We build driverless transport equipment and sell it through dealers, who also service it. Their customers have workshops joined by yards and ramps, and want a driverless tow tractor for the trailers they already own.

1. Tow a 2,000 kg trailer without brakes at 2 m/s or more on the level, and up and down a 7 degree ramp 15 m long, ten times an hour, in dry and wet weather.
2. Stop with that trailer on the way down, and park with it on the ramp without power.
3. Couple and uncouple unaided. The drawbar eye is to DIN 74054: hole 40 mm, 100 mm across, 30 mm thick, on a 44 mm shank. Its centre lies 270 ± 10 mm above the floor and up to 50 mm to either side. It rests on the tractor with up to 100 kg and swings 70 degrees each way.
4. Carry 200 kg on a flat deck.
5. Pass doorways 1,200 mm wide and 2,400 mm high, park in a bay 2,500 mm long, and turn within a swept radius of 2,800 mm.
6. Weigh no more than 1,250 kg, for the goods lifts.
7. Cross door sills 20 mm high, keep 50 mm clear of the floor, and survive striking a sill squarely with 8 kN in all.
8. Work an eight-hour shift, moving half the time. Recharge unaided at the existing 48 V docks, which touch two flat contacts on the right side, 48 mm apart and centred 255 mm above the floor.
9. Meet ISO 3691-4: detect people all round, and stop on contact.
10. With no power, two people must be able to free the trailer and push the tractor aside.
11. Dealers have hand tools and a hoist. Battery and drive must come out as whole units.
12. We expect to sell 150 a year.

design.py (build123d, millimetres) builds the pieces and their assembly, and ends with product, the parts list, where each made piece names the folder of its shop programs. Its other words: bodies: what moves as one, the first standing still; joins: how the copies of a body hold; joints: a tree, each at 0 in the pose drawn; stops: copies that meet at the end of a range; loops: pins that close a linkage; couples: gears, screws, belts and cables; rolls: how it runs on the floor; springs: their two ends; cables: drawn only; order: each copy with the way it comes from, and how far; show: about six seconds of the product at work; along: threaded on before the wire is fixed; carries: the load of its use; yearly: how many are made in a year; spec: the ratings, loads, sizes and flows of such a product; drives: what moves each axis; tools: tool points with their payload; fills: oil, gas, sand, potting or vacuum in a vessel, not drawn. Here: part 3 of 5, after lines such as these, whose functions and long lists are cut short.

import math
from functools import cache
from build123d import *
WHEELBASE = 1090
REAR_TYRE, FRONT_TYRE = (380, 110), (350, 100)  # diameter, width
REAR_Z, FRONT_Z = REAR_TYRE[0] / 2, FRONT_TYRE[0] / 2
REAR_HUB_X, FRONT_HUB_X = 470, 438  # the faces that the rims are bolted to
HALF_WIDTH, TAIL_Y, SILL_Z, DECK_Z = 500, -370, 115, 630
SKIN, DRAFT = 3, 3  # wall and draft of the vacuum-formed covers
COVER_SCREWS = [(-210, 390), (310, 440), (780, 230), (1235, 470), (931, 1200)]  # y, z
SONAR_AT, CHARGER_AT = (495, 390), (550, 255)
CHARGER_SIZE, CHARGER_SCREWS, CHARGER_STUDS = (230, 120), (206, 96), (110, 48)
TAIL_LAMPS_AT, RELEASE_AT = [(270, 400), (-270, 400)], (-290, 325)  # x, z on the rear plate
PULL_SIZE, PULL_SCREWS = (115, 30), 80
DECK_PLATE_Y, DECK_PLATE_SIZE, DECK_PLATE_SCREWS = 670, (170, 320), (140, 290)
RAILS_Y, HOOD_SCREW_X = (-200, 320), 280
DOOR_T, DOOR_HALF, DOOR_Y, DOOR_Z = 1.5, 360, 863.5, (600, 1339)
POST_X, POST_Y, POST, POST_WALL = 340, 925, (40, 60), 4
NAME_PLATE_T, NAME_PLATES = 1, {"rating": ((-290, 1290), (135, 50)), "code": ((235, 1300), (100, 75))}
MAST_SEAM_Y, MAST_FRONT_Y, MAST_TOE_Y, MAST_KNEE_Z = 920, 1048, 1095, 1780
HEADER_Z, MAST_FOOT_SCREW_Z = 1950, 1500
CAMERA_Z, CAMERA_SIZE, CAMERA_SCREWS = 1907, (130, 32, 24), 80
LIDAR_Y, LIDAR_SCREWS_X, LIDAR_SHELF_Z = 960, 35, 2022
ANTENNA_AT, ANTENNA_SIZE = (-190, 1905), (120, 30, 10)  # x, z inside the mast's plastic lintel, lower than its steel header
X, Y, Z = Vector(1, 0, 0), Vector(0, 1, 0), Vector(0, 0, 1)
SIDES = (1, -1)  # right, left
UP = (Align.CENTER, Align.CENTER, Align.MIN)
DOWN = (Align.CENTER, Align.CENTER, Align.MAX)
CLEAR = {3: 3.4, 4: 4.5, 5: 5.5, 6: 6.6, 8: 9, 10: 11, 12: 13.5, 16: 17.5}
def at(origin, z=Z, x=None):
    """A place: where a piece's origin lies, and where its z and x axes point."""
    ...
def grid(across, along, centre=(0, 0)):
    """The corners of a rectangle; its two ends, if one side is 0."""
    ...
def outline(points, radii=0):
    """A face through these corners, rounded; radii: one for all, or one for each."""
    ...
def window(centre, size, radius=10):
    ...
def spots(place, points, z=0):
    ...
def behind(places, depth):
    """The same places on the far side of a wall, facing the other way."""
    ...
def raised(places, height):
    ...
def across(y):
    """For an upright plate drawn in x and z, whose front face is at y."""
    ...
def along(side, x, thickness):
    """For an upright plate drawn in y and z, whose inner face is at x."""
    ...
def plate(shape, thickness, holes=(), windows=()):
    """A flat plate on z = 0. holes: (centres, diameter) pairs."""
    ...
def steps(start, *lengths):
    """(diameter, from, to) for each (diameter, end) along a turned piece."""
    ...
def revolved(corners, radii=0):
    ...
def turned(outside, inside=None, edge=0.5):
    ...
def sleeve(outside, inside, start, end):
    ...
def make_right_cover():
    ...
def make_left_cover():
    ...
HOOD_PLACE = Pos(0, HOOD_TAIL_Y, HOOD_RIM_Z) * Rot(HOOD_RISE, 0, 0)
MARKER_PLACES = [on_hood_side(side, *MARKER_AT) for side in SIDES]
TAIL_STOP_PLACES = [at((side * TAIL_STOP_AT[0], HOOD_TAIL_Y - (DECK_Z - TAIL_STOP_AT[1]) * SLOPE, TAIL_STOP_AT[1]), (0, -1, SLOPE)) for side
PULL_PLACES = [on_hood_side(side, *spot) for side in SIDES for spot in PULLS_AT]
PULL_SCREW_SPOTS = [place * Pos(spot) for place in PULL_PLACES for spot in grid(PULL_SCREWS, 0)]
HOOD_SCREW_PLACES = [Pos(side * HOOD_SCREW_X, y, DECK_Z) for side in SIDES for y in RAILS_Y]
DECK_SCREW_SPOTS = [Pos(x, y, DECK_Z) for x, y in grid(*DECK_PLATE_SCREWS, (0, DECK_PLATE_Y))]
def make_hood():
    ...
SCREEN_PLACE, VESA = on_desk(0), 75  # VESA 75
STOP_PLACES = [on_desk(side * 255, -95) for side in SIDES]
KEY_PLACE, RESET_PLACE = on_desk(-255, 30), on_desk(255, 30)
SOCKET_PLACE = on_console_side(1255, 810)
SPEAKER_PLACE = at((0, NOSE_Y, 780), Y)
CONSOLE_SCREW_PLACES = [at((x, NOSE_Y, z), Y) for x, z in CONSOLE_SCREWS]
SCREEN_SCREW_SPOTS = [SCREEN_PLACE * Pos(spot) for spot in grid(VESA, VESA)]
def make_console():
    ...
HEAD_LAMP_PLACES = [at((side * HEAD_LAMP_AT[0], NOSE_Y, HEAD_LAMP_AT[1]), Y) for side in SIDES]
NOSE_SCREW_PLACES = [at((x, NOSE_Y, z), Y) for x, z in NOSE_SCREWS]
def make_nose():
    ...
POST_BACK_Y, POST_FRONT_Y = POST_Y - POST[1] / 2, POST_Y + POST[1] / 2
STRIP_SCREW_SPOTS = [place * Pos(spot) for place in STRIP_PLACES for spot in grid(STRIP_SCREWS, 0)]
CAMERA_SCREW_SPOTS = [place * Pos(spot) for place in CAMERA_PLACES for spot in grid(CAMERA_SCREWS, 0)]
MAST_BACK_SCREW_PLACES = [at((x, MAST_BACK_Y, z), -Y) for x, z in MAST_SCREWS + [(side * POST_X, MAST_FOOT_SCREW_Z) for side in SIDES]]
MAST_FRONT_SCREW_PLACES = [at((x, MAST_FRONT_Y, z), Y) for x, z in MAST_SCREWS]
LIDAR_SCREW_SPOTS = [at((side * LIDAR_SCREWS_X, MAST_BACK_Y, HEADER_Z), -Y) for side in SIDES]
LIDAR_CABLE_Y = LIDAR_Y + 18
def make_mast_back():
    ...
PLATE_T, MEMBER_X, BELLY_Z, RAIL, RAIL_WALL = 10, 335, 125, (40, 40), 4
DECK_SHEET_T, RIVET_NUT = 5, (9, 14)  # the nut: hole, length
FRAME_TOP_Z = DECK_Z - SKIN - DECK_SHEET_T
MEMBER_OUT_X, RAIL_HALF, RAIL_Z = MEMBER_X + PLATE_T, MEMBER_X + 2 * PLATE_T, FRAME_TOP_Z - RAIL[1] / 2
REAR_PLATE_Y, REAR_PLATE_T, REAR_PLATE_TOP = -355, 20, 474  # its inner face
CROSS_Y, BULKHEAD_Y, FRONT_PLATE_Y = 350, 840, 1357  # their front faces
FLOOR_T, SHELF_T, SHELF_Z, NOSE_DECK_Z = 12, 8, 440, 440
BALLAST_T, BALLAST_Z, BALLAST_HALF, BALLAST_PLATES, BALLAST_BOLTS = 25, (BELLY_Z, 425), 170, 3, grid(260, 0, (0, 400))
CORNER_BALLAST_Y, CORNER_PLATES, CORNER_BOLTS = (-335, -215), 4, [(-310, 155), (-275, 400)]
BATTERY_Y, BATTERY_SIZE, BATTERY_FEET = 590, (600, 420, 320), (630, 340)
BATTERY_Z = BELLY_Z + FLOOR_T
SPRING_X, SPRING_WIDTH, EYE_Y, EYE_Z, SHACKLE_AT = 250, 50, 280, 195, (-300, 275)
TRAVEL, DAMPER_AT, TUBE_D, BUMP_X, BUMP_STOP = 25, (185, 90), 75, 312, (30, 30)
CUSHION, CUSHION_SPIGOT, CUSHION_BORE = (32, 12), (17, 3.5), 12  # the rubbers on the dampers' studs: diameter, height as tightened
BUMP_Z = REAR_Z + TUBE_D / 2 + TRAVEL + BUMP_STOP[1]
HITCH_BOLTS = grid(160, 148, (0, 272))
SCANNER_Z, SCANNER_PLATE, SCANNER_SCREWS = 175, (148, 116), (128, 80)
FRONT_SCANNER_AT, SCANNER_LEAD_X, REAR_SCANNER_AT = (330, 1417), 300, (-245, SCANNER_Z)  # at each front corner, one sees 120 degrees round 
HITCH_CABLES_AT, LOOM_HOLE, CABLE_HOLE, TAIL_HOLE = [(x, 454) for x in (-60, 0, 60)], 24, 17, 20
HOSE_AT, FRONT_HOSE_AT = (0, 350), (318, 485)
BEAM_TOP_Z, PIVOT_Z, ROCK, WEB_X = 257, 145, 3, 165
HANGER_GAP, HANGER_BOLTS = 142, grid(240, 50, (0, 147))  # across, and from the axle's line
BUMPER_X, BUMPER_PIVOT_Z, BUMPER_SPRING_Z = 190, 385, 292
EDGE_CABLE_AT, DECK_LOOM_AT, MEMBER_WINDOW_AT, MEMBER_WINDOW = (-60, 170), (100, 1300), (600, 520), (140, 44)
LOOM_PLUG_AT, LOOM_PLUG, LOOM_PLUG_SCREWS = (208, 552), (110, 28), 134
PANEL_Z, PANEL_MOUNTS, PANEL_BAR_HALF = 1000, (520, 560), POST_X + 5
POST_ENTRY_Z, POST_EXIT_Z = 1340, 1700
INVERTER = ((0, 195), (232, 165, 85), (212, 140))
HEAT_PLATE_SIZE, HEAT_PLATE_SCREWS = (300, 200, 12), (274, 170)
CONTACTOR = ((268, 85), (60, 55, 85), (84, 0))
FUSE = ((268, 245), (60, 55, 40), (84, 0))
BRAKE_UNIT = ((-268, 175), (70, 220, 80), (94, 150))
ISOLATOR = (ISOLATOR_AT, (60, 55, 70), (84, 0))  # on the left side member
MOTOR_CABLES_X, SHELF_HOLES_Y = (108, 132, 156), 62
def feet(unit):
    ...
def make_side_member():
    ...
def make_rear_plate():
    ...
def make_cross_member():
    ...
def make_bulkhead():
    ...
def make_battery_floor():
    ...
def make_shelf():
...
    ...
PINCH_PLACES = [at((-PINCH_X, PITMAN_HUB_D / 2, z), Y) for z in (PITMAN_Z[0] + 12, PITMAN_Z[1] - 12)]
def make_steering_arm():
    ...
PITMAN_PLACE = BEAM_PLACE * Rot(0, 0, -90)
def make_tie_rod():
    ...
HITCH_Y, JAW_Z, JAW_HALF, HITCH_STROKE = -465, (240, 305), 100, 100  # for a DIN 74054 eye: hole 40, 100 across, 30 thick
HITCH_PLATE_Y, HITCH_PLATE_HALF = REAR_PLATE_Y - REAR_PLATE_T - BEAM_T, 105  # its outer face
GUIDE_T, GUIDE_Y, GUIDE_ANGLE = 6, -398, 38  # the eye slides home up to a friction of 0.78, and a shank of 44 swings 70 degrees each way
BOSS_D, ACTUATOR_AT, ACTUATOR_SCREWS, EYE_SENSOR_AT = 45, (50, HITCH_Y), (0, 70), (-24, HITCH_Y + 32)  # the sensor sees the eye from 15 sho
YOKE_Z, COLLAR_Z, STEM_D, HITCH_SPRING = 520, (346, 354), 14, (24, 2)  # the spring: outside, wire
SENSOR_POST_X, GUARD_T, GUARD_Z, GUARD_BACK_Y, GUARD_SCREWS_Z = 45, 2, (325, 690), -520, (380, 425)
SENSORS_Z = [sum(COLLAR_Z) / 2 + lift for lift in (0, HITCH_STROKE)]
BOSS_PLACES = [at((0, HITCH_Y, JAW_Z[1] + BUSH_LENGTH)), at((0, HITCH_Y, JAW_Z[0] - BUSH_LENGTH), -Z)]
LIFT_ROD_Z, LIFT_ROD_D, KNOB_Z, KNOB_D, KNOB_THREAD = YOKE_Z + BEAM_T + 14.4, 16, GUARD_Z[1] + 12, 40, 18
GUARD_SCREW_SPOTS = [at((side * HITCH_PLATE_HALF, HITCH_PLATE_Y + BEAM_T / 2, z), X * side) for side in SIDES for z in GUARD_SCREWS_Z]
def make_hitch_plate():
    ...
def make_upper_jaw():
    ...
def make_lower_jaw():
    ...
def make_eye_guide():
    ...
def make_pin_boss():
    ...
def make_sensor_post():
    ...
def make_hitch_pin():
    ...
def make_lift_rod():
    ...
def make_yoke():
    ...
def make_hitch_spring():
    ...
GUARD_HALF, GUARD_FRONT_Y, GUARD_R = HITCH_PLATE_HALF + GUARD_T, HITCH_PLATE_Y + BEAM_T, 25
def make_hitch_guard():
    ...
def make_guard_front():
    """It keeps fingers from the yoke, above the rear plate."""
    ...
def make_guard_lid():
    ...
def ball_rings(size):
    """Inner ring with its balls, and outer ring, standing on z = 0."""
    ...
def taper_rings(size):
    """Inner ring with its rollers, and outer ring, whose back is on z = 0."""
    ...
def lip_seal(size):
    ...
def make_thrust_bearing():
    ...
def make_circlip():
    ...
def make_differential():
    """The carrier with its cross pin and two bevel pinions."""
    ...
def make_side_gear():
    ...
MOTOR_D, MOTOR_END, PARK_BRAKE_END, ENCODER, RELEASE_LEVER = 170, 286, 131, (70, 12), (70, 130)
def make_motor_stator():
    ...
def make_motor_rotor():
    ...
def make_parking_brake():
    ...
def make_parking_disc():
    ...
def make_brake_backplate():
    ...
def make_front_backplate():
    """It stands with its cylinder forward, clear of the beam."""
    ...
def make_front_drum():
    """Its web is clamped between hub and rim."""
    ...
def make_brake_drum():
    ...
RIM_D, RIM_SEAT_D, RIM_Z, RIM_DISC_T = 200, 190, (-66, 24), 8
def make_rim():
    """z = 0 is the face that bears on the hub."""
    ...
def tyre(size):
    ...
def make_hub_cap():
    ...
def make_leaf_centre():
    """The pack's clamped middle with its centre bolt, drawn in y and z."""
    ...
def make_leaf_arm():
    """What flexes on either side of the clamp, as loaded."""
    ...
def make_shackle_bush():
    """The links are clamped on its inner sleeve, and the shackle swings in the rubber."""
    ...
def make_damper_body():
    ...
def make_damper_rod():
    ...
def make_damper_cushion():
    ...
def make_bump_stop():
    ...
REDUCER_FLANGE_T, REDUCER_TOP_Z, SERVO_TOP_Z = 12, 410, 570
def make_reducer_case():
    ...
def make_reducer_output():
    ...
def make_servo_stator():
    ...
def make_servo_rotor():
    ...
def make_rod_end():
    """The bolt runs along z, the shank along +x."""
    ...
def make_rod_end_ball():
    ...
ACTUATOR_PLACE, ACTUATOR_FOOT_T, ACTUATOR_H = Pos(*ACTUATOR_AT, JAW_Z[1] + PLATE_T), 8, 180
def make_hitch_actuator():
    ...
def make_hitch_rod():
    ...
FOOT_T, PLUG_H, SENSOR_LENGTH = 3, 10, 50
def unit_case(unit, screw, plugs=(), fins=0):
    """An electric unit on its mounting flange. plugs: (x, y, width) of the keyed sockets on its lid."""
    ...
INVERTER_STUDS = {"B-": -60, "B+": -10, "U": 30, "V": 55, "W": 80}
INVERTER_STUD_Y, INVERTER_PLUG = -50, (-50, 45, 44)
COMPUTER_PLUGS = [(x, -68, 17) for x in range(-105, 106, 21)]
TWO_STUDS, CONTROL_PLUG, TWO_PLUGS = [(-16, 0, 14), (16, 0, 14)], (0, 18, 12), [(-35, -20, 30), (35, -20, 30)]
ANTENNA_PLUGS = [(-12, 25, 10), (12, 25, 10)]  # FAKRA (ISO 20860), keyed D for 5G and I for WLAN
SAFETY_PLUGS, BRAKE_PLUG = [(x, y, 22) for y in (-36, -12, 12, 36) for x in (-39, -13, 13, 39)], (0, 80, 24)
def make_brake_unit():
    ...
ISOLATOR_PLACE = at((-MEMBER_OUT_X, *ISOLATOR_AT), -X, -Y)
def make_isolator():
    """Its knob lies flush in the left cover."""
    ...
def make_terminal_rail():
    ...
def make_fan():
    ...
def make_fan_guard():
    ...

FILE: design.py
LOOM_PLUG_PLACES, LOOM_PLUG_Z = [at((side * LOOM_PLUG_AT[0], BULKHEAD_Y - PLATE_T, LOOM_PLUG_AT[1]), -Y) for side in SIDES], (-18, 25)


def make_loom_plug():
    """The looms that cross the battery are unplugged here and laid back, before it is lifted out."""
    with BuildPart() as connector:
        add(plate(window((0, 0), (LOOM_PLUG_SCREWS + 16, LOOM_PLUG[1] + 12), 4), FOOT_T, [(grid(LOOM_PLUG_SCREWS, 0), CLEAR[5])]))
        add(Pos(0, 0, LOOM_PLUG_Z[0]) * plate(window((0, 0), LOOM_PLUG, 5), LOOM_PLUG_Z[1] - LOOM_PLUG_Z[0]))
    return connector.part


BATTERY_FOOT_T, BATTERY_POST = 6, (24, 24, 26)
BATTERY_POSTS = {"+": (130, -150), "-": (-60, -150), "data": (-200, -150), "charge +": (230, -10), "charge -": (230, 20)}


def make_battery():
    with BuildPart() as battery:
        Box(*BATTERY_SIZE, align=UP)
        fillet(battery.edges().filter_by(Axis.Z), 10)
        add(plate(window((0, 0), (BATTERY_FEET[0] + 30, BATTERY_FEET[1] + 40), 8), BATTERY_FOOT_T, [(grid(*BATTERY_FEET), CLEAR[12])]))
        with Locations([(x, y, BATTERY_SIZE[2]) for x, y in BATTERY_POSTS.values()]):
            Box(*BATTERY_POST, align=UP)
        with Locations([at((x, y, BATTERY_SIZE[2] + 14), Y) for x, y in grid(200, 260, (0, 40))]):  # lifting eyes
            Torus(16, 4)
    return battery.part


def make_scanner():
    """Its head points along +y, and scans 25 from the middle of the flange."""
    with BuildPart() as scanner:
        add(plate(window((0, 0), SCANNER_PLATE, 6), 5, [(grid(*SCANNER_SCREWS), CLEAR[6])]))
        with BuildSketch(Plane.XZ.offset(58)):
            add(outline([(-52, 5), (52, 5), (52, 115), (-52, 115)], [0, 0, 45, 45]))
        extrude(amount=-55)
        with Locations(at((0, -3, 63), Y)):
            Cone(38, 50, 55, align=UP)
    return scanner.part


def make_lidar():
    with BuildPart() as lidar:
        add(turned(steps(0, (LIDAR_D, 14), (LIDAR_D - 4, 66), (LIDAR_D, 80)), edge=2))
        with Locations([at((x, y, 0), -Z) for x, y in LIDAR_BOLTS]):
            Cylinder(3, 12, align=DOWN, mode=Mode.SUBTRACT)
    return lidar.part


def make_antenna():
    """Its adhesive back lies on z = 0, and its two leads leave one end."""
    return plate(window((0, 0), ANTENNA_SIZE[:2], 5), ANTENNA_SIZE[2])


def studded(size, radius, pitch, depth=0):
    """A body with rounded front edges and M4 holes in its back."""
    with BuildPart() as body:
        add(plate(window((0, 0), size[:2], radius), size[2]))
        fillet(body.faces().sort_by(Axis.Z)[-1].edges(), 3)
        with Locations(grid(*pitch)):
            Cylinder(2, 7, align=UP, mode=Mode.SUBTRACT)
        if depth:
            with BuildSketch(Plane.XY.offset(size[2])):
                RectangleRounded(size[0] - 24, size[1] - 14, 4)
            extrude(amount=-depth, mode=Mode.SUBTRACT)
    return body.part


def make_camera():
    with BuildPart() as camera:
        add(studded(CAMERA_SIZE, 12, (CAMERA_SCREWS, 0)))
        with Locations([(x, 0, CAMERA_SIZE[2]) for x in (-45, 0, 45)]):
            Cylinder(8, 3, align=DOWN, mode=Mode.SUBTRACT)
    return camera.part


BARREL, BARREL_DEPTH = (22, 1.5, 14), 30  # M22 x 1.5 and its length; how far the plug reaches behind the panel


def barrel_unit(head):
    with BuildPart() as unit:
        add(head)
        add(turned(steps(-BARREL_DEPTH, (18, -BARREL[2]), (BARREL[0], 0)), edge=0))
    return unit.part


def lens(diameter, height):
    return revolved([(0, 0), (diameter / 2, 0), (diameter / 2, height), (0, height)], [0, 0, height * 0.6, 0])


def make_stop_button():
    return barrel_unit(revolved([(0, 0), (15, 0), (15, 11), (10, 11), (10, 20), (20, 22), (20, 39), (0, 39)], [0, 0, 0, 0, 0, 0, 9, 0]))


CHARGER_T, CHARGE_BAR, CHARGE_STUD = 10, (150, 18), 32
CABLE_LUG_T, CABLE_LUG_REACH, CABLE_LUG_BARREL = 3, 20, (12, 24)


def make_charger():
    return plate(window((0, 0), CHARGER_SIZE, 8), CHARGER_T, [(grid(*CHARGER_SCREWS), CLEAR[6]), (grid(*CHARGER_STUDS), 8.2)])


def make_charging_bar():
    """Its studs hold it on the plate. On one of them the cable's lug is clamped between two nuts, with no plastic in that stack."""
    with BuildPart() as bar:
        add(plate(window((0, 0), CHARGE_BAR, 4), 3))
        with Locations(grid(CHARGER_STUDS[0], 0)):
            Cylinder(8 / 2, CHARGE_STUD, align=DOWN)
    return bar.part


def make_cable_lug():
    with BuildPart() as lug:
        with BuildSketch():
            with Locations((CABLE_LUG_REACH / 2, 0)):
                SlotCenterToCenter(CABLE_LUG_REACH, 16)
            Circle(8.4 / 2, mode=Mode.SUBTRACT)
        extrude(amount=CABLE_LUG_T)
        with Locations((CABLE_LUG_REACH, 0, 0)):
            Cylinder(CABLE_LUG_BARREL[0] / 2, CABLE_LUG_BARREL[1], align=UP)
    return lug.part


def make_lift_knob():
    with BuildPart() as knob:
        with Locations((0, 0, KNOB_D / 2 - 3)):
            Sphere(KNOB_D / 2)
        split(bisect_by=Plane.XY)
        Cylinder(10 / 2, KNOB_THREAD, align=UP, mode=Mode.SUBTRACT)
    return knob.part


PENDANT_GRIP_END, SOCKET_H, STICK_PLACE, STICK_STEM = -215, 24, Pos(0, 4, PENDANT_HEAD[2]), (10, 15)


def make_pendant():
    width, height, depth = PENDANT_HEAD
    with BuildPart() as pendant:
        Box(*PENDANT_HEAD, align=UP)
        fillet(pendant.edges().filter_by(Axis.Z) + pendant.faces().sort_by(Axis.Z)[-1].edges(), 14)
        with Locations(at((0, 0, GRIP_OUT), -Y)):
            Cylinder(GRIP_D / 2, height / 2 + 70, align=UP)
        with Locations(at((0, -height / 2 - 70, GRIP_OUT), -Y)):
            Cone(GRIP_D / 2, 11, -PENDANT_GRIP_END - height / 2 - 70, align=UP)
        with Locations(STICK_PLACE):
            Hole(STICK_STEM[0] / 2 - 0.03, STICK_STEM[1] + 1)
    return pendant.part


def make_pendant_stick():
    r, length = STICK_STEM[0] / 2, STICK_STEM[1]
    return revolved([(0, -length), (r, -length), (r, 0), (26, 0), (16, 14), (34, 22), (34, 52), (0, 52)], [0, 0.5, 0, 0, 0, 6, 16, 0])


GROMMET_LIP = 1.5


def grommet(hole, bore, wall):
    """For a wall under z = 0."""
    return turned(steps(-wall - GROMMET_LIP, (hole + 2, -wall), (hole, 0), (hole + 2, GROMMET_LIP)), steps(-wall - GROMMET_LIP, (bore, GROMMET_LIP)), 0.3)


def make_edge_trim():
    """It lines a side member's window."""
    grown = lambda by: window((0, 0), [size + 2 * by for size in MEMBER_WINDOW], 10 + by)
    with BuildPart() as trim:
        for by, z, height in ((1, -GROMMET_LIP, GROMMET_LIP), (0, 0, PLATE_T), (1, PLATE_T, GROMMET_LIP)):
            add(Pos(0, 0, z) * plate(grown(by), height, windows=[grown(-2)]))
    return trim.part


def make_safety_edge():
    """It runs along the hoop's front and round both corners."""
    turn_x = BUMPER_END_X - BUMPER_R
    with BuildPart() as edge:
        with BuildLine() as path:
            Line((0, 0), (turn_x, 0))
            RadiusArc((turn_x, 0), (BUMPER_END_X, -BUMPER_R), BUMPER_R)
        with BuildSketch(Plane.YZ):
            add(outline([(5, -9), (26, -9), (26, 9), (5, 9)], [0, 7, 7, 0]))
            Circle(BUMPER_D / 2 + 0.05, mode=Mode.SUBTRACT)
        sweep(path=path.wire())
        mirror(about=Plane.YZ)
    return edge.part


def hexagon(flats, start, end):
    with BuildPart() as part:
        with BuildSketch(Plane.XY.offset(start)):
            RegularPolygon(flats / 2, 6, major_radius=False)
        extrude(amount=end - start)
    return part.part


def make_panel_mount():
    with BuildPart() as mount:
        add(turned(steps(-12, (6, 0), PANEL_MOUNT)))
        with Locations((0, 0, PANEL_MOUNT[1])):
            Hole(3, 9)
    return mount.part


# ---------------------------------------------------------------- fasteners
FLATS = {3: 5.5, 4: 7, 5: 8, 6: 10, 8: 13, 10: 16, 12: 18, 16: 24, 20: 30, 22: 27}
HEX_HEAD = {6: 4, 8: 5.3, 10: 6.4, 12: 7.5, 16: 10}
CAP_HEAD = {3: (5.5, 2.5), 4: (7, 3), 5: (8.5, 4), 6: (10, 5), 8: (13, 6), 10: (16, 8), 12: (18, 10)}  # diameter, key
BUTTON_HEAD = {4: (7.6, 2.2, 2.5), 5: (9.5, 2.75, 3), 6: (10.5, 3.3, 4), 8: (14, 4.4, 5)}  # diameter, height, key
NUT_H = {"ISO4032": {5: 4.7}, "ISO4035": {12: 6}, "ISO7040": {8: 6.8, 10: 8.4, 12: 10.8}, "flange": {8: 8, 20: 16}, "panel": {12: 4, 22: 6}}
STANDOFF_STUD = {3: 4, 6: 10}
FLANGES = {6: (18, 1.2), 8: (18, 1.4), 20: (40, 3)}  # diameter, thickness


@cache
def fastener(kind, d, length=0):
    with BuildPart() as part:
        if kind in NUT_H:
            height = NUT_H[kind][d]
            add(hexagon(FLATS[d], 0, height))
            if kind == "ISO7040":
                Cylinder(0.45 * FLATS[d], height + 0.3 * d, align=UP)
            if kind == "flange":
                Cylinder(FLANGES[d][0] / 2, FLANGES[d][1], align=UP)
            Hole(d / 2)
        elif kind == "rivet":  # the bulge that it takes behind the wall is left off
            add(turned(steps(-length, (RIVET_NUT[0] + 0.05, 0)), steps(-length, (d, -POST_WALL), (d + 0.6, 0)), 0))
        elif kind == "nipple":
            add([hexagon(7, 0, 3), turned(steps(-length, (d, 3), (4.5, 6), (6.5, 10)), edge=0.8)])
        elif kind == "standoff":  # its stud goes into the work, and its far end is tapped
            add(hexagon(FLATS[d], 0, length))
            Cylinder(d / 2, STANDOFF_STUD[d], align=DOWN)
            with Locations((0, 0, length)):
                Hole(d / 2, min(2.5 * d, length - 2))
        else:
            Cylinder(d / 2, length, align=DOWN)
            if kind == "breather":
                Cylinder(0.6 * d, 1.4 * d, align=UP)
            if kind in ("ISO4017", "tie bolt", "plug", "breather"):
                add(hexagon(FLATS[d], 0, HEX_HEAD[d]))
            elif kind == "ISO4762":
                Cylinder(CAP_HEAD[d][0] / 2, d, align=UP)
                add(hexagon(CAP_HEAD[d][1], 0.45 * d, d), mode=Mode.SUBTRACT)
            else:
                across_head, height, key = BUTTON_HEAD[d]
                if kind == "collar":
                    Cylinder(FLANGES[d][0] / 2, FLANGES[d][1], align=UP)
                add(revolved([(0, 0), (across_head / 2, 0), (across_head / 2, 0.15 * height), (0.4 * across_head, 0.65 * height), (0.24 * across_head, height), (0, height)]))
                add(hexagon(key, 0.35 * height, height), mode=Mode.SUBTRACT)
    return part.part


# ================================================================ where things stand
def mirrored(x, y, z):
    return [Pos(side * x, y, z) for side in SIDES]


def each(places, points, z=0):
    return [spot for place in places for spot in spots(place, points, z)]

def on_shelf(unit, lift=0):
    return Pos(*unit[0], SHELF_Z + lift)


def on_panel(unit):
    return PANEL_PLACE * Pos(unit[0])


REAR_WHEEL_PLACES, FRONT_WHEEL_PLACES = raised(SHAFT_PLACES, REAR_HUB_X), raised(STUB_PLACES, FRONT_HUB_X)
REAR_FACE = across(REAR_PLATE_Y - REAR_PLATE_T)
TAIL_LAMP_PLACES = spots(REAR_FACE, TAIL_LAMPS_AT)
RELEASE_PLACE = REAR_FACE * Pos(RELEASE_AT)
SCANNER_PLACES = [*[at(place.position, Y) for place in SCANNER_BRACKET_PLACES], REAR_FACE * Pos(REAR_SCANNER_AT) * Rot(0, 0, 180)]
FRONT_BRAKE_PLACES = [place * Pos(0, 0, FRONT_BRAKE_X) * Rot(0, 0, -90 * side) for side, place in zip(SIDES, STUB_PLACES)]
BALLAST_PLACES = [*[across(REAR_PLATE_Y + (k + 1) * BALLAST_T) for k in range(BALLAST_PLATES)], *[across(CROSS_Y - PLATE_T - k * BALLAST_T) for k in range(BALLAST_PLATES)]]
BALLAST_STACK, CORNER_STACK = BALLAST_PLATES * BALLAST_T, CORNER_PLATES * BALLAST_T
DAMPER_FEET, DAMPER_HEADS = mirrored(*DAMPER_AT, SPRING_PLATE_Z), mirrored(*DAMPER_AT, SHELF_Z)
CUSHION_PLACES = DAMPER_FEET + behind(DAMPER_FEET, PLATE_T) + behind(DAMPER_HEADS, SHELF_T) + DAMPER_HEADS
DAMPER_WASHER_PLACES = raised(behind(DAMPER_FEET, PLATE_T) + DAMPER_HEADS, CUSHION[1])
FORK_OUT = PLATE_T / 2 + 0.5 + LUG_T
BUMPER_PIVOT_PLACES = [at((side * (BUMPER_X + FORK_OUT), BUMPER_PIVOT_Y, BUMPER_PIVOT_Z), X * side) for side in SIDES]
BUMPER_SPRING_PLACES = [at((side * BUMPER_X, FRONT_PLATE_Y, BUMPER_SPRING_Z), Y) for side in SIDES]
KINGPIN_PLACES = [*[at((side * KINGPIN_X, WHEELBASE, BEAM_BOTTOM_Z), -Z) for side in SIDES], at((0, WHEELBASE - PIN_GRIP / 2, PIVOT_Z), -Y)]
BUSH_PLACES = [*[at((side * KINGPIN_X, WHEELBASE, z), way) for side in SIDES for z, way in zip(KNUCKLE_Z, (-Z, Z))],
               *[at((0, WHEELBASE + way * PIVOT_TUBE_HALF, PIVOT_Z), Y * way) for way in SIDES], *BOSS_PLACES]
HUB_BEARING_PLACES = [place * seat for place in STUB_PLACES for seat in (Pos(0, 0, HUB_BEARINGS[0] + B30205[2]) * Rot(180, 0, 0), Pos(0, 0, HUB_BEARINGS[1] - B30205[2]))]
DIFF_BEARING_PLACES = behind(AXLE, -DIFF_SEAT_Z)
SPRING_PLATE_PLACES = [Pos(SPRING_X, 0, SPRING_PLATE_Z - PLATE_T), Pos(-SPRING_X, 0, SPRING_PLATE_Z) * Rot(0, 180, 0)]
U_BOLT_PLACES = [at((side * SPRING_X + way * U_BOLT_X, 0, REAR_Z), X) for side in SIDES for way in SIDES]
SHACKLE_PLACES = [at((side * SPRING_X, *SHACKLE_AT), X) for side in SIDES]
LUG_OUT, LINK_OUT = SPRING_WIDTH / 2 + 0.25 + LUG_T, SPRING_WIDTH / 2 + LINK_T
EYE_BOLT_PLACES = [at((side * (SPRING_X + LUG_OUT), EYE_Y, EYE_Z), X * side) for side in SIDES]
SHACKLE_BOLT_PLACES = [at((side * (SPRING_X + LINK_OUT), y, z), X * side) for side in SIDES for y, z in (SHACKLE_AT, (-EYE_Y, EYE_Z))]
ROD_BOLT_PLACES = [Pos(place.position.X, place.position.Y, ARM_Z + BEAM_T) for place in ROD_END_PLACES]
SONAR_PLACES = [at((side * HALF_WIDTH, *SONAR_AT), X * side) for side in SIDES]
CHARGER_PLACE = at((HALF_WIDTH, *CHARGER_AT), X)
CABLE_LUG_PLACES = [at((HALF_WIDTH - NUT_H["flange"][8], *stud), -X, Y * way) for stud, way in zip(grid(*CHARGER_STUDS, CHARGER_AT), (-1, 1))]
BARREL_PLACES = [*MARKER_PLACES, *SONAR_PLACES, *HEAD_LAMP_PLACES, *STOP_PLACES, KEY_PLACE, RESET_PLACE, SOCKET_PLACE, SPEAKER_PLACE, *TAIL_STOP_PLACES]
SENSOR_PLACES = [*[at((-19.5, HITCH_Y, z), -X) for z in SENSORS_Z], Pos(*EYE_SENSOR_AT, JAW_Z[1] + 1)]
PANEL_MOUNT_PLACES = [at((x, POST_FRONT_Y + RAIL[0], PANEL_Z + z), Y) for x, z in grid(*PANEL_MOUNTS)]
DOOR_STANDOFF_PLACES = spots(across(POST_BACK_Y), DOOR_SCREWS + CAP_SCREWS)
DOOR_STANDOFF, LONG_STANDOFF = POST_BACK_Y - DOOR_Y - DOOR_T, MAST_FRONT_Y - SKIN - POST_FRONT_Y
BOARD_PLACE = PANEL_PLACE * Pos(*BOARD_AT, BOARD_LIFT)
ANTENNA_PLACE = across(MAST_FRONT_Y - SKIN) * Pos(ANTENNA_AT)
# Each set of grommets: hole, bore, wall, and where they sit
GROMMETS = {
    "Cable grommet": (CABLE_HOLE, 12.4, CABLE_GUIDE_T, [*[at((x, CABLE_GUIDE_T / 2, CABLE_GUIDE_Z), Y) for x in MOTOR_CABLES_X], Pos(0, LIDAR_CABLE_Y, LIDAR_SHELF_Z)]),
    "Shelf grommet": (CABLE_HOLE, 12.4, SHELF_T, [Pos(x, SHELF_HOLES_Y, SHELF_Z) for x in MOTOR_CABLES_X]),
    "Loom grommet": (LOOM_HOLE, 20.5, POST_WALL, [place for side in SIDES for place in (at((side * (POST_X - POST[0] / 2), POST_Y, POST_ENTRY_Z), X * -side), at((side * POST_X, POST_FRONT_Y, POST_EXIT_Z), Y))]),
    "Plate grommet": (LOOM_HOLE, 17, PLATE_T, [*[at((side * MEMBER_OUT_X, *spot), X * side) for spot in (HOSE_AT, FRONT_HOSE_AT) for side in SIDES], *mirrored(*DECK_LOOM_AT, NOSE_DECK_Z),
                                               *[at((x, FRONT_PLATE_Y - PLATE_T, z), -Y) for x, z in (EDGE_CABLE_AT, *grid(2 * SCANNER_LEAD_X, 0, (0, SCANNER_Z)))]]),
    "Tail grommet": (TAIL_HOLE, 15, REAR_PLATE_T, spots(REAR_FACE, HITCH_CABLES_AT)),
    "Panel grommet": (PANEL_LOOM_HOLE, 38, PANEL_T, spots(PANEL_PLACE, PANEL_LOOM_AT)),
}
# The rivet nuts of each tube
TOWER_NUT_PLACES = DOOR_STANDOFF_PLACES + raised(MAST_BACK_SCREW_PLACES + LIDAR_SCREW_SPOTS, -SKIN) + raised(MAST_FRONT_SCREW_PLACES, -SKIN - LONG_STANDOFF)
RIVET_NUTS = [*[(f"Deck rail-{k}", Pos(side * HOOD_SCREW_X, y, FRAME_TOP_Z)) for k, y in enumerate(RAILS_Y, 1) for side in SIDES],
              *[("Header-1" if place.position.Z > POST_TOP_Z else "Post-1" if place.position.X > 0 else "Post-2", place) for place in TOWER_NUT_PLACES],
              *[("Panel bar-1" if place.position.Z < PANEL_Z else "Panel bar-2", place) for place in PANEL_MOUNT_PLACES]]
BUMPER_PLACE = Pos(0, 0, BUMPER_Z)

# Each set of fasteners: kind, thread, length, and where they bear.
# In axles, wheels and hitch they are of class 10.9 (the carrier's 12.9), and take threadlocker where they have no lock nut.
FASTENERS = {
    "Ballast bolt": ("ISO4017", 12, 90, each([at((0, REAR_PLATE_Y + BALLAST_STACK, 0), Y, -X), across(CROSS_Y - PLATE_T - BALLAST_STACK)], BALLAST_BOLTS)),
    "Corner bolt": ("ISO4017", 12, 110, [at((side * (MEMBER_OUT_X + CORNER_STACK), *spot), X * side) for side in SIDES for spot in CORNER_BOLTS]),
    "Rivet nut": ("rivet", 6, RIVET_NUT[1], [place for _, place in RIVET_NUTS]),
    "Battery screw": ("ISO4762", 12, 20, spots(Pos(0, BATTERY_Y, BATTERY_Z), grid(*BATTERY_FEET), BATTERY_FOOT_T)),
    "Carrier screw": ("ISO4762", 10, 35, spots(AXLE[0], CARRIER_BOLTS, FINAL_MESH[1] + 10)),
    "Case screw": ("ISO4762", 8, 40, spots(AXLE[0], CASE_BOLTS, CASE_LUG_H)),
    "Case nut": ("ISO7040", 8, 0, behind(spots(AXLE[0], CASE_BOLTS), CASE_LUG_H)),
    "Drain plug": ("plug", 12, 12, spots(AXLE[0], [PLUG_AT], PLUG_Z)),
    "Breather plug": ("breather", 12, 12, spots(AXLE[1], [PLUG_AT], PLUG_Z)),
    "Tube bolt": ("ISO4762", 10, 35, each(AXLE, TUBE_BOLTS, CASE_H + FLANGE_T)),
    "Backplate screw": ("ISO4762", 10, 16, each(LEVEL_AXLE, BRAKE_BOLTS, BRAKE_Z + BACKPLATE_T)),
    "Motor bolt": ("tie bolt", 8, 230, spots(INPUT_PLACES[0], MOTOR_BOLTS, MOTOR_END)),
    "Brake screw": ("ISO4762", 8, 75, spots(INPUT_PLACES[1], MOTOR_BOLTS, PARK_BRAKE_END)),
    "Axle nut": ("flange", 20, 0, raised(SHAFT_PLACES, REAR_HUB_X + 4) + raised(STUB_PLACES, HUB_BEARINGS[1]) + behind(KINGPIN_PLACES, PIN_SHANK)),
    "U-bolt nut": ("ISO7040", 12, 0, [at((place.position.X, way * U_BOLT_R, SPRING_PLATE_Z - PLATE_T), -Z) for place in U_BOLT_PLACES for way in SIDES]),
    "Damper nut": ("ISO7040", 10, 0, raised(DAMPER_WASHER_PLACES, WASHER_T)),
    "Eye bolt": ("ISO4017", 12, 90, EYE_BOLT_PLACES),
    "Shackle bolt": ("ISO4017", 12, 80, SHACKLE_BOLT_PLACES),
    "Spring nut": ("ISO7040", 12, 0, behind(EYE_BOLT_PLACES, 2 * LUG_OUT) + behind(SHACKLE_BOLT_PLACES, 2 * LINK_OUT)),
    "Reducer screw": ("ISO4762", 8, 25, spots(BEAM_PLACE, REDUCER_BOLTS, BEAM_TOP_Z + REDUCER_FLANGE_T)),
    "Pinch screw": ("ISO4762", 10, 45, [PITMAN_PLACE * place for place in PINCH_PLACES]),
    "Stub screw": ("ISO4762", 10, 35, each(STUB_PLACES, STUB_SCREWS, FRONT_BRAKE_X + BACKPLATE_T)),
    "Grease nipple": ("nipple", 6, 6, [*[place * KNUCKLE_NIPPLE for place in KNUCKLE_PLACES], PIVOT_PLACE * PIVOT_NIPPLE]),
    "Rod bolt": ("ISO4017", 12, 50, ROD_BOLT_PLACES),
    "Rod nut": ("ISO7040", 12, 0, behind(ROD_END_PLACES, ROD_END_WIDTH / 2)),
    "Jam nut": ("ISO4035", 12, 0, [place * at((ROD_END_REACH, 0, 0), X) for place in ROD_END_PLACES]),
    "Hanger bolt": ("ISO4017", 10, 20, [Pos(x, WHEELBASE + way * y, NOSE_DECK_Z) for way in SIDES for x, y in HANGER_BOLTS]),
    "Wheel bolt": ("ISO4017", 12, 20, each(REAR_WHEEL_PLACES, WHEEL_BOLTS, RIM_DISC_T)),
    "Front wheel bolt": ("ISO4017", 12, 30, each(FRONT_WHEEL_PLACES, WHEEL_BOLTS, RIM_DISC_T)),
    "Hitch bolt": ("ISO4017", 16, 30, spots(across(HITCH_PLATE_Y), HITCH_BOLTS)),
    "Actuator screw": ("ISO4762", 8, 16, spots(ACTUATOR_PLACE, grid(*ACTUATOR_SCREWS), ACTUATOR_FOOT_T)),
    "Yoke bolt": ("ISO4017", 10, 30, [Pos(*ACTUATOR_AT, YOKE_Z + BEAM_T)]),
    "Pin nut": ("ISO7040", 12, 0, [Pos(0, HITCH_Y, YOKE_Z + BEAM_T)]),
    "Sensor nut": ("panel", 12, 0, [*[at((-SENSOR_POST_X, HITCH_Y, z), X) for z in SENSORS_Z], Pos(*EYE_SENSOR_AT, JAW_Z[1] + PLATE_T)]),
    "Guard screw": ("ISO7380", 5, 12, raised(GUARD_SCREW_SPOTS, GUARD_T)),
    "Bumper bolt": ("ISO4017", 12, 50, BUMPER_PIVOT_PLACES),
    "Bumper nut": ("ISO7040", 12, 0, behind(BUMPER_PIVOT_PLACES, 2 * FORK_OUT)),
    "Bumper screw": ("ISO4762", 12, 12, BUMPER_SPRING_PLACES),  # its head holds the spring
    "Scanner screw": ("ISO4762", 6, 16, each(SCANNER_PLACES, grid(*SCANNER_SCREWS), 5)),
    "Heat plate screw": ("ISO4762", 8, 25, spots(on_shelf(INVERTER), grid(*HEAT_PLATE_SCREWS), HEAT_PLATE_SIZE[2])),
    "Shelf screw": ("ISO4762", 6, 12, spots(on_shelf(INVERTER, HEAT_PLATE_SIZE[2]), grid(*INVERTER[2]), FOOT_T)
                    + [spot for unit in (CONTACTOR, FUSE, BRAKE_UNIT) for spot in spots(on_shelf(unit), grid(*unit[2]), FOOT_T)]),
    "Isolator screw": ("ISO4762", 6, 12, spots(ISOLATOR_PLACE, grid(*ISOLATOR[2]), FOOT_T)),
    "Plug screw": ("ISO4762", 5, 12, each(LOOM_PLUG_PLACES, grid(LOOM_PLUG_SCREWS, 0), FOOT_T)),
    "Unit screw": ("ISO4762", 4, 8, [spot for unit in PANEL_UNITS for spot in spots(PANEL_PLACE, feet(unit), FOOT_T)]),
    "Fan screw": ("ISO4762", 4, 30, spots(PANEL_PLACE, grid(*FAN_SCREWS, FAN_AT), 25 + FAN_GUARD_T)),
    "Board standoff": ("standoff", 3, BOARD_LIFT, spots(PANEL_PLACE, grid(*BOARD_SCREWS, BOARD_AT))),
    "Board screw": ("ISO4762", 3, 6, spots(BOARD_PLACE, grid(*BOARD_SCREWS), BOARD_T)),
    "Panel screw": ("ISO4762", 6, 12, raised(PANEL_MOUNT_PLACES, PANEL_MOUNT[1] + PANEL_T)),
    "Door standoff": ("standoff", 6, DOOR_STANDOFF, DOOR_STANDOFF_PLACES),
    "Door screw": ("ISO7380", 6, 12, raised(DOOR_STANDOFF_PLACES, DOOR_STANDOFF + DOOR_T)),
    "Long standoff": ("standoff", 6, LONG_STANDOFF, raised(NOSE_SCREW_PLACES + MAST_FRONT_SCREW_PLACES, -SKIN - LONG_STANDOFF)),
    "Side screw": ("collar", 6, 10, [at((side * HALF_WIDTH, y, z), X * side) for side in SIDES for y, z in COVER_SCREWS]),
    "Front screw": ("collar", 6, 10, CONSOLE_SCREW_PLACES + NOSE_SCREW_PLACES),
    "Hood screw": ("collar", 6, 20, HOOD_SCREW_PLACES),
    "Mast screw": ("collar", 6, 16, MAST_BACK_SCREW_PLACES + MAST_FRONT_SCREW_PLACES),
    "Bracket screw": ("ISO7380", 6, 20, raised(LIDAR_SCREW_SPOTS, LIDAR_BRACKET_T)),
    "Lidar screw": ("ISO4762", 6, 45, behind(spots(LIDAR_PLACE, LIDAR_BOLTS), LIDAR_BRACKET_T)),
    "Pull screw": ("ISO7380", 4, 8, behind(PULL_SCREW_SPOTS, SKIN)),
    "Screen screw": ("ISO7380", 4, 8, behind(SCREEN_SCREW_SPOTS, SKIN)),
    "Camera screw": ("ISO7380", 4, 8, behind(CAMERA_SCREW_SPOTS, SKIN)),
    "Strip screw": ("ISO7380", 4, 8, behind(STRIP_SCREW_SPOTS, SKIN)),
    "Deck screw": ("ISO7380", 5, 16, raised(DECK_SCREW_SPOTS, DECK_PLATE_T)),
    "Deck nut": ("ISO4032", 5, 0, behind(DECK_SCREW_SPOTS, SKIN)),
    "Charger screw": ("ISO7380", 6, 20, spots(CHARGER_PLACE, grid(*CHARGER_SCREWS), CHARGER_T)),
    "Terminal nut": ("flange", 8, 0, behind(spots(CHARGER_PLACE, grid(*CHARGER_STUDS)), 0) + raised(CABLE_LUG_PLACES, CABLE_LUG_T)),
    "Panel nut": ("panel", 22, 0, behind(BARREL_PLACES, SKIN)),
}


def placed(piece, places):
    return [place * piece for place in places]


def fitted(name):
    kind, d, length, places = FASTENERS[name]
    return placed(fastener(kind, d, length), places)


def grommets(name):
    return placed(grommet(*GROMMETS[name][:3]), GROMMETS[name][3])


if __name__ == "__main__":
    input_rings, lay_rings, wheel_rings = ball_rings(B6204), ball_rings(B6305), ball_rings(B6206)
    diff_rings, hub_rings, rim, converter = taper_rings(B30208), taper_rings(B30205), make_rim(), unit_case(CONVERTERS[0], 4, TWO_PLUGS)
    leaf_arm, lug, sensor = make_leaf_arm(), make_spring_lug(), turned(steps(0, (12, SENSOR_LENGTH)))
    assembly = Compound(children=[
        # chassis
        *placed(make_side_member(), [along(side, MEMBER_X, PLATE_T) for side in SIDES]),  # Side member
        across(REAR_PLATE_Y) * make_rear_plate(),  # Rear plate-1
        across(CROSS_Y) * make_cross_member(),  # Cross member-1
        across(BULKHEAD_Y) * make_bulkhead(),  # Bulkhead-1
        Pos(0, 0, BELLY_Z) * make_battery_floor(),  # Battery floor-1
        Pos(0, 0, SHELF_Z - SHELF_T) * make_shelf(),  # Shelf-1
        Pos(0, 0, NOSE_DECK_Z - PLATE_T) * make_nose_deck(),  # Nose deck-1
        *placed(make_nose_web(), [along(side, WEB_X, PLATE_T) for side in SIDES]),  # Nose web
        across(FRONT_PLATE_Y) * make_front_plate(),  # Front plate-1
        *placed(make_scanner_bracket(), SCANNER_BRACKET_PLACES),  # Scanner bracket
        *placed(make_deck_rail(), [at((0, y, RAIL_Z), X) for y in RAILS_Y]),  # Deck rail
        *placed(make_post(), mirrored(POST_X, POST_Y, 0)),  # Post
        at((0, POST_Y, HEADER_Z), X) * make_header(),  # Header-1
        *placed(make_panel_bar(), [at((0, POST_FRONT_Y + RAIL[0] / 2, PANEL_Z + z), X) for _, z in grid(0, PANEL_MOUNTS[1])]),  # Panel bar
        *placed(make_cover_bracket(), COVER_BRACKET_PLACES + CHARGER_BRACKET_PLACES),  # Cover bracket
        *placed(make_console_bracket(), CONSOLE_BRACKET_PLACES),  # Console bracket
        *placed(lug, [at((side * SPRING_X + x, EYE_Y, EYE_Z), X) for side in SIDES for x in (-LUG_OUT, LUG_OUT - LUG_T)]),  # Spring lug
        *placed(lug, [at((side * BUMPER_X + x, BUMPER_PIVOT_Y, BUMPER_PIVOT_Z), X, -Y) for side in SIDES for x in (-FORK_OUT, FORK_OUT - LUG_T)]),  # Spring lug
        *placed(make_shackle_block(), SHACKLE_PLACES),  # Shackle block
        *placed(make_shackle_bush(), SHACKLE_PLACES),  # Shackle bush
        *placed(make_bump_bracket(), [at((side * BUMP_X, 0, BUMP_Z), Z, X * side) for side in SIDES]),  # Bump bracket
        *placed(make_bump_stop(), mirrored(BUMP_X, 0, BUMP_Z - BUMP_STOP[1])),  # Bump stop
        *placed(make_rear_ballast(), BALLAST_PLACES),  # Rear ballast
        *placed(make_corner_ballast(), [along(side, MEMBER_OUT_X + k * BALLAST_T, BALLAST_T) for side in SIDES for k in range(CORNER_PLATES)]),  # Corner ballast
        *fitted("Rivet nut"),  # Rivet nut
        *fitted("Ballast bolt"),  # Ballast bolt
        *fitted("Corner bolt"),  # Corner bolt
        # drive axle
        *placed(make_gear_case(), AXLE),  # Gear case
        *placed(turned(steps(0, DOWEL)), spots(AXLE[0], CASE_DOWELS, -DOWEL[1] / 2)),  # Dowel
        *fitted("Case screw"),  # Case screw
        *fitted("Case nut"),  # Case nut
        *fitted("Drain plug"),  # Drain plug
        *fitted("Breather plug"),  # Breather plug
        INPUT_PLACES[0] * make_input_shaft(),  # Input shaft-1
        *placed(key_shape(INPUT_KEY), [INPUT_PLACES[0] * key_place(INPUT_KEY, INPUT_END_D, z) for z in INPUT_KEYS_Z]),  # Input key
        *placed(input_rings[0], raised(INPUT_PLACES, CASE_ROOM)),  # Input bearing inner
        *placed(input_rings[1], raised(INPUT_PLACES, CASE_ROOM)),  # Input bearing outer
        *placed(lip_seal(INPUT_SEAL), raised(INPUT_PLACES, CASE_H - MOTOR_PILOT[1] - INPUT_SEAL[2])),  # Input seal
        LAY_PLACES[0] * make_layshaft(),  # Layshaft-1
        LAY_PLACES[0] * key_place(LAY_KEY, LAY_SEAT_D, LAY_KEY_Z) * key_shape(LAY_KEY),  # Layshaft key-1
        LAY_PLACES[0] * make_first_wheel(),  # First wheel-1
        *placed(lay_rings[0], raised(LAY_PLACES, CASE_ROOM)),  # Layshaft bearing inner
        *placed(lay_rings[1], raised(LAY_PLACES, CASE_ROOM)),  # Layshaft bearing outer
        AXLE[0] * make_differential(),  # Differential-1
        *placed(make_side_gear(), SHAFT_PLACES),  # Side gear
        AXLE[0] * make_final_wheel(),  # Final wheel-1
        *fitted("Carrier screw"),  # Carrier screw
        *placed(diff_rings[0], DIFF_BEARING_PLACES),  # Differential bearing inner
        *placed(diff_rings[1], DIFF_BEARING_PLACES),  # Differential bearing outer
        *placed(sleeve(B30208[1] - 0.3, SPIGOT_D + 0.3, 0, SHIM_T), raised(AXLE, DIFF_SEAT_Z)),  # Shim
        *placed(make_axle_tube(), AXLE),  # Axle tube
        *placed(make_tube_flange(), raised(AXLE, CASE_H)),  # Tube flange
        *placed(make_brake_flange(), raised(LEVEL_AXLE, BRAKE_Z - FLANGE_T)),  # Brake flange
        *placed(make_spring_seat(), [place * Pos(0, 0, SPRING_X + z) for place in LEVEL_AXLE for z in (-SPRING_WIDTH / 2, SPRING_WIDTH / 2 - PLATE_T)]),  # Spring seat
        across(CABLE_GUIDE_T / 2) * make_cable_guide(),  # Cable guide-1
        *fitted("Tube bolt"),  # Tube bolt
        *placed(make_half_shaft(), SHAFT_PLACES),  # Half shaft
        *placed(lip_seal(HUB_SEAL), raised(AXLE, TUBE_BORE[1][1]) + behind(STUB_PLACES, -HUB_START - HUB_SEAL[2])),  # Hub seal
        *placed(wheel_rings[0], raised(AXLE, WHEEL_BEARING_Z)),  # Wheel bearing inner
        *placed(wheel_rings[1], raised(AXLE, WHEEL_BEARING_Z)),  # Wheel bearing outer
        *placed(make_circlip(), raised(AXLE, CIRCLIP_Z)),  # Circlip
        *placed(make_brake_backplate(), raised(LEVEL_AXLE, BRAKE_Z)),  # Brake backplate
        *fitted("Backplate screw"),  # Backplate screw
        *placed(make_brake_drum(), SHAFT_PLACES),  # Brake drum
        INPUT_PLACES[0] * make_motor_stator(),  # Motor stator-1
        INPUT_PLACES[0] * make_motor_rotor(),  # Motor rotor-1
        *fitted("Motor bolt"),  # Motor bolt
        INPUT_PLACES[1] * make_parking_brake(),  # Parking brake-1
        INPUT_PLACES[1] * make_parking_disc(),  # Parking disc-1
        *fitted("Brake screw"),  # Brake screw

        # suspension
        *placed(make_leaf_centre(), [at((side * SPRING_X, 0, 0), X) for side in SIDES]),  # Leaf spring centre
        *placed(leaf_arm, [at((side * SPRING_X, 0, 0), X) for side in SIDES]),  # Front leaf spring
        *placed(leaf_arm, [at((side * SPRING_X, 0, 0), -X, -Y) for side in SIDES]),  # Rear leaf spring
        *placed(make_u_bolt(), U_BOLT_PLACES),  # U-bolt
        *placed(make_spring_plate(), SPRING_PLATE_PLACES),  # Spring plate
        *fitted("U-bolt nut"),  # U-bolt nut
        *placed(make_damper_body(), mirrored(*DAMPER_AT, 0)),  # Damper body
        *placed(make_damper_rod(), mirrored(*DAMPER_AT, 0)),  # Damper rod
        *placed(make_damper_cushion(), CUSHION_PLACES),  # Damper cushion
        *placed(sleeve(CUSHION[0], 10.5, 0, WASHER_T), DAMPER_WASHER_PLACES),  # Damper washer
        *fitted("Damper nut"),  # Damper nut
        *placed(make_shackle_link(), [at((side * SPRING_X + x, -EYE_Y, EYE_Z), X, SHACKLE_WAY) for side in SIDES for x in (-LINK_OUT, LINK_OUT - LINK_T)]),  # Shackle link
        *fitted("Eye bolt"),  # Eye bolt
        *fitted("Shackle bolt"),  # Shackle bolt
        *fitted("Spring nut"),  # Spring nut
        # steered axle
        Pos(0, WHEELBASE, BEAM_TOP_Z - BEAM_T) * make_beam_top(),  # Beam top-1
        Pos(0, WHEELBASE, BEAM_BOTTOM_Z) * make_beam_bottom(),  # Beam bottom-1
        *placed(make_beam_web(), [across(WHEELBASE + y) for y in (BEAM_WEB_Y + PLATE_T, -BEAM_WEB_Y)]),  # Beam web
        PIVOT_PLACE * make_pivot_tube(),  # Pivot tube-1
        *placed(make_hanger(), HANGER_PLACES),  # Hanger
        *placed(make_hanger_gusset(), [place * Pos(0, 0, side * GUSSET_X - PLATE_T / 2) for place in HANGER_PLACES for side in SIDES]),  # Hanger gusset
        *fitted("Hanger bolt"),  # Hanger bolt
        *placed(make_bush(), BUSH_PLACES),  # Bush
        *placed(make_kingpin(), KINGPIN_PLACES),  # Kingpin
        *placed(make_thrust_bearing(), mirrored(KINGPIN_X, WHEELBASE, KNUCKLE_Z[1] + BUSH_FLANGE[1])),  # Thrust bearing
        *placed(make_knuckle(), KNUCKLE_PLACES),  # Knuckle
        *placed(make_knuckle_arm(), [Pos(KINGPIN_X, WHEELBASE, ARM_Z), Pos(-KINGPIN_X, WHEELBASE, ARM_Z + BEAM_T) * Rot(0, 180, 0)]),  # Knuckle arm
        *placed(make_stub_axle(), STUB_PLACES),  # Stub axle
        *placed(make_front_backplate(), FRONT_BRAKE_PLACES),  # Front backplate
        *fitted("Stub screw"),  # Stub screw
        *fitted("Grease nipple"),  # Grease nipple
        *placed(hub_rings[0], HUB_BEARING_PLACES),  # Hub bearing inner
        *placed(hub_rings[1], HUB_BEARING_PLACES),  # Hub bearing outer
        *placed(make_hub_spacer(), STUB_PLACES),  # Hub spacer
        *placed(make_front_hub(), STUB_PLACES),  # Front hub
        *placed(make_front_drum(), STUB_PLACES),  # Front drum
        *fitted("Axle nut"),  # Axle nut
        BEAM_PLACE * make_reducer_case(),  # Reducer case-1
        PITMAN_PLACE * make_reducer_output(),  # Reducer output-1
        BEAM_PLACE * make_servo_stator(),  # Servo stator-1
        BEAM_PLACE * make_servo_rotor(),  # Servo rotor-1
        *fitted("Reducer screw"),  # Reducer screw
        PITMAN_PLACE * key_place(PITMAN_KEY, REDUCER_SHAFT_D, sum(PITMAN_Z) / 2) * key_shape(PITMAN_KEY),  # Steering key-1
        PITMAN_PLACE * make_steering_arm(),  # Steering arm-1
        *fitted("Pinch screw"),  # Pinch screw
        *placed(make_tie_rod(), [at((a + b) / 2, b - a, Z) for a, b in ROD_EYES]),  # Tie rod
        *placed(make_rod_end(), ROD_END_PLACES),  # Rod end
        *placed(make_rod_end_ball(), ROD_END_PLACES),  # Rod end ball
        *placed(sleeve(24, 13, 0, WASHER_T), raised(ROD_END_PLACES, ROD_END_WIDTH / 2)),  # Rod washer
        *fitted("Jam nut"),  # Jam nut
        *fitted("Rod bolt"),  # Rod bolt
        *fitted("Rod nut"),  # Rod nut
        # wheels
        *placed(rim, REAR_WHEEL_PLACES),  # Rear rim
        *placed(tyre(REAR_TYRE), REAR_WHEEL_PLACES),  # Rear tyre
        *placed(rim, FRONT_WHEEL_PLACES),  # Front rim
        *placed(tyre(FRONT_TYRE), FRONT_WHEEL_PLACES),  # Front tyre
        *placed(make_hub_cap(), REAR_WHEEL_PLACES + FRONT_WHEEL_PLACES),  # Hub cap
        *fitted("Wheel bolt"),  # Wheel bolt
        *fitted("Front wheel bolt"),  # Front wheel bolt
        # hitch
        across(HITCH_PLATE_Y + BEAM_T) * make_hitch_plate(),  # Hitch plate-1
        at((0, 0, JAW_Z[1]), X) * make_upper_jaw(),  # Upper jaw-1
        at((0, 0, JAW_Z[0]), -X) * make_lower_jaw(),  # Lower jaw-1
        Pos(0, 0, sum(JAW_Z) / 2) * make_eye_guide(),  # Eye guide-1
        *placed(make_pin_boss(), BOSS_PLACES),  # Pin boss
        along(-1, SENSOR_POST_X, GUIDE_T) * make_sensor_post(),  # Sensor post-1
        *fitted("Hitch bolt"),  # Hitch bolt
        *placed(sensor, SENSOR_PLACES[:2]),  # Hitch sensor
        SENSOR_PLACES[2] * sensor,  # Eye sensor-1
        *fitted("Sensor nut"),  # Sensor nut
        ACTUATOR_PLACE * make_hitch_actuator(),  # Hitch actuator-1
        ACTUATOR_PLACE * make_hitch_rod(),  # Hitch rod-1
        *fitted("Actuator screw"),  # Actuator screw
        Pos(0, HITCH_Y, 0) * make_hitch_pin(),  # Hitch pin-1
        Pos(0, HITCH_Y, COLLAR_Z[1]) * make_hitch_spring(),  # Hitch spring-1
        Pos(0, 0, YOKE_Z) * make_yoke(),  # Yoke-1
        *fitted("Yoke bolt"),  # Yoke bolt
        *fitted("Pin nut"),  # Pin nut
        Pos(0, HITCH_Y, 0) * make_lift_rod(),  # Lift rod-1
        Pos(0, HITCH_Y, KNOB_Z) * make_lift_knob(),  # Lift knob-1
        Pos(0, 0, sum(GUARD_Z) / 2) * make_hitch_guard(),  # Hitch guard-1
        Pos(0, 0, GUARD_Z[1]) * make_guard_lid(),  # Guard lid-1
        across(GUARD_FRONT_Y + GUARD_T) * make_guard_front(),  # Guard front-1
        *fitted("Guard screw"),  # Guard screw
        # bumper and scanners
        BUMPER_PLACE * make_bumper_hoop(),  # Bumper hoop-1
        BUMPER_PLACE * Pos(0, BUMPER_FRONT_Y) * make_safety_edge(),  # Safety edge-1
        *placed(make_bumper_arm(), [at((side * BUMPER_X - PLATE_T / 2, BUMPER_PIVOT_Y, BUMPER_PIVOT_Z), X) for side in SIDES]),  # Bumper arm
        *placed(make_bumper_spring(), BUMPER_SPRING_PLACES),  # Bumper spring
        *fitted("Bumper bolt"),  # Bumper bolt
        *fitted("Bumper nut"),  # Bumper nut
        *fitted("Bumper screw"),  # Bumper screw
        *placed(make_scanner(), SCANNER_PLACES),  # Safety scanner
        *fitted("Scanner screw"),  # Scanner screw
        # power
        Pos(0, BATTERY_Y, BATTERY_Z) * make_battery(),  # Battery-1
        *fitted("Battery screw"),  # Battery screw
        *placed(make_loom_plug(), LOOM_PLUG_PLACES),  # Loom plug
        *fitted("Plug screw"),  # Plug screw
        on_shelf(INVERTER) * make_heat_plate(),  # Heat plate-1
        *fitted("Heat plate screw"),  # Heat plate screw
        on_shelf(INVERTER, HEAT_PLATE_SIZE[2]) * unit_case(INVERTER, 6, [INVERTER_PLUG, *[(x, INVERTER_STUD_Y, 16) for x in INVERTER_STUDS.values()]]),  # Inverter-1
        on_shelf(CONTACTOR) * unit_case(CONTACTOR, 6, [*TWO_STUDS, CONTROL_PLUG]),  # Contactor-1
        ISOLATOR_PLACE * make_isolator(),  # Isolator-1
        *fitted("Isolator screw"),  # Isolator screw
        on_shelf(FUSE) * unit_case(FUSE, 6, [*TWO_STUDS, CONTROL_PLUG]),  # Fuse holder-1
        on_shelf(BRAKE_UNIT) * make_brake_unit(),  # Master cylinder-1
        *fitted("Shelf screw"),  # Shelf screw
        *grommets("Cable grommet"),  # Cable grommet
        *grommets("Shelf grommet"),  # Shelf grommet
        *grommets("Loom grommet"),  # Loom grommet
        *grommets("Plate grommet"),  # Plate grommet
        *grommets("Tail grommet"),  # Tail grommet
        *grommets("Panel grommet"),  # Panel grommet
        *placed(make_edge_trim(), [along(side, MEMBER_X, PLATE_T) * Pos(MEMBER_WINDOW_AT) for side in SIDES]),  # Edge trim
        # control panel
        *placed(make_panel_mount(), PANEL_MOUNT_PLACES),  # Panel mount
        PANEL_PLACE * Pos(0, 0, -PANEL_T) * make_control_panel(),  # Control panel-1
        *fitted("Panel screw"),  # Panel screw
        on_panel(COMPUTER) * unit_case(COMPUTER, 4, COMPUTER_PLUGS, 22),  # Navigation computer-1
        on_panel(SAFETY_UNIT) * unit_case(SAFETY_UNIT, 4, SAFETY_PLUGS),  # Safety controller-1
        on_panel(ROUTER) * unit_case(ROUTER, 4, TWO_PLUGS + ANTENNA_PLUGS),  # Router-1
        on_panel(STEERING_DRIVE) * unit_case(STEERING_DRIVE, 4, TWO_PLUGS),  # Steering drive-1
        on_panel(INERTIAL_UNIT) * unit_case(INERTIAL_UNIT, 4, [(0, 0, 14)]),  # Inertial unit-1
        on_panel(CONVERTERS[0]) * converter,  # Converter 24 V-1
        on_panel(CONVERTERS[1]) * converter,  # Converter 12 V-1
        on_panel(TERMINALS) * make_terminal_rail(),  # Terminal rail-1
        *fitted("Unit screw"),  # Unit screw
        PANEL_PLACE * Pos(FAN_AT) * make_fan(),  # Fan-1
        PANEL_PLACE * Pos(*FAN_AT, 25) * make_fan_guard(),  # Fan guard-1
        *fitted("Fan screw"),  # Fan screw
        *fitted("Board standoff"),  # Board standoff
        BOARD_PLACE * make_vehicle_board(),  # Vehicle board-1
        *fitted("Board screw"),  # Board screw
        # sides and hood
        make_right_cover(),  # Right cover-1
        make_left_cover(),  # Left cover-1
        *fitted("Side screw"),  # Side screw
        *placed(barrel_unit(lens(27, 3)), SONAR_PLACES),  # Ultrasonic sensor
        CHARGER_PLACE * make_charger(),  # Charging plate-1
        *placed(make_charging_bar(), spots(CHARGER_PLACE, grid(0, CHARGER_STUDS[1]), CHARGER_T)),  # Charging bar
        *fitted("Terminal nut"),  # Terminal nut
        *fitted("Charger screw"),  # Charger screw
        *placed(make_cable_lug(), CABLE_LUG_PLACES),  # Cable lug
        Pos(0, 0, FRAME_TOP_Z) * make_deck_sheet(),  # Deck sheet-1
        HOOD_PLACE * make_hood(),  # Hood-1
        *fitted("Hood screw"),  # Hood screw
        *placed(barrel_unit(lens(80, 8)), MARKER_PLACES),  # Marker lamp
        *placed(barrel_unit(lens(70, 10)), TAIL_LAMP_PLACES),  # Tail lamp
        RELEASE_PLACE * barrel_unit(lens(36, 30)),  # Brake release-1
        *placed(studded((*PULL_SIZE, 10), 8, (PULL_SCREWS, 0), 2), PULL_PLACES),  # Hood pull
        *fitted("Pull screw"),  # Pull screw
        Pos(0, DECK_PLATE_Y, DECK_Z) * make_deck_plate(),  # Deck plate-1
        *fitted("Deck screw"),  # Deck screw
        *fitted("Deck nut"),  # Deck nut
        # tower and nose
        *fitted("Door standoff"),  # Door standoff
        DOOR_PLACE * make_tower_door(),  # Tower door-1
        at((0, 0, 0), X) * make_tower_cap(),  # Tower cap-1
        *fitted("Door screw"),  # Door screw
        across(DOOR_Y) * Pos(NAME_PLATES["rating"][0]) * make_rating_plate(),  # Rating plate-1
        across(DOOR_Y) * Pos(NAME_PLATES["code"][0]) * make_code_plate(),  # Code plate-1
        HOLDER_PLACE * make_pendant_holder(),  # Pendant holder-1
        PENDANT_PLACE * make_pendant(),  # Pendant-1
        PENDANT_PLACE * STICK_PLACE * make_pendant_stick(),  # Pendant stick-1
        make_console(),  # Console-1
        SCREEN_PLACE * studded((280, 180, 28), 10, (VESA, VESA), 1),  # Screen-1
        *fitted("Screen screw"),  # Screen screw
        *placed(make_stop_button(), STOP_PLACES + TAIL_STOP_PLACES),  # Stop button
        KEY_PLACE * barrel_unit(lens(30, 16)),  # Key switch-1
        RESET_PLACE * barrel_unit(lens(30, 10)),  # Reset button-1
        SOCKET_PLACE * barrel_unit(lens(30, SOCKET_H)),  # Pendant socket-1
        SPEAKER_PLACE * barrel_unit(lens(90, 14)),  # Speaker-1
        make_nose(),  # Nose-1
        *placed(barrel_unit(lens(90, 14)), HEAD_LAMP_PLACES),  # Head lamp
        *fitted("Panel nut"),  # Panel nut
        *fitted("Long standoff"),  # Long standoff
        *fitted("Front screw"),  # Front screw
        # mast
        make_mast_back(),  # Mast back-1
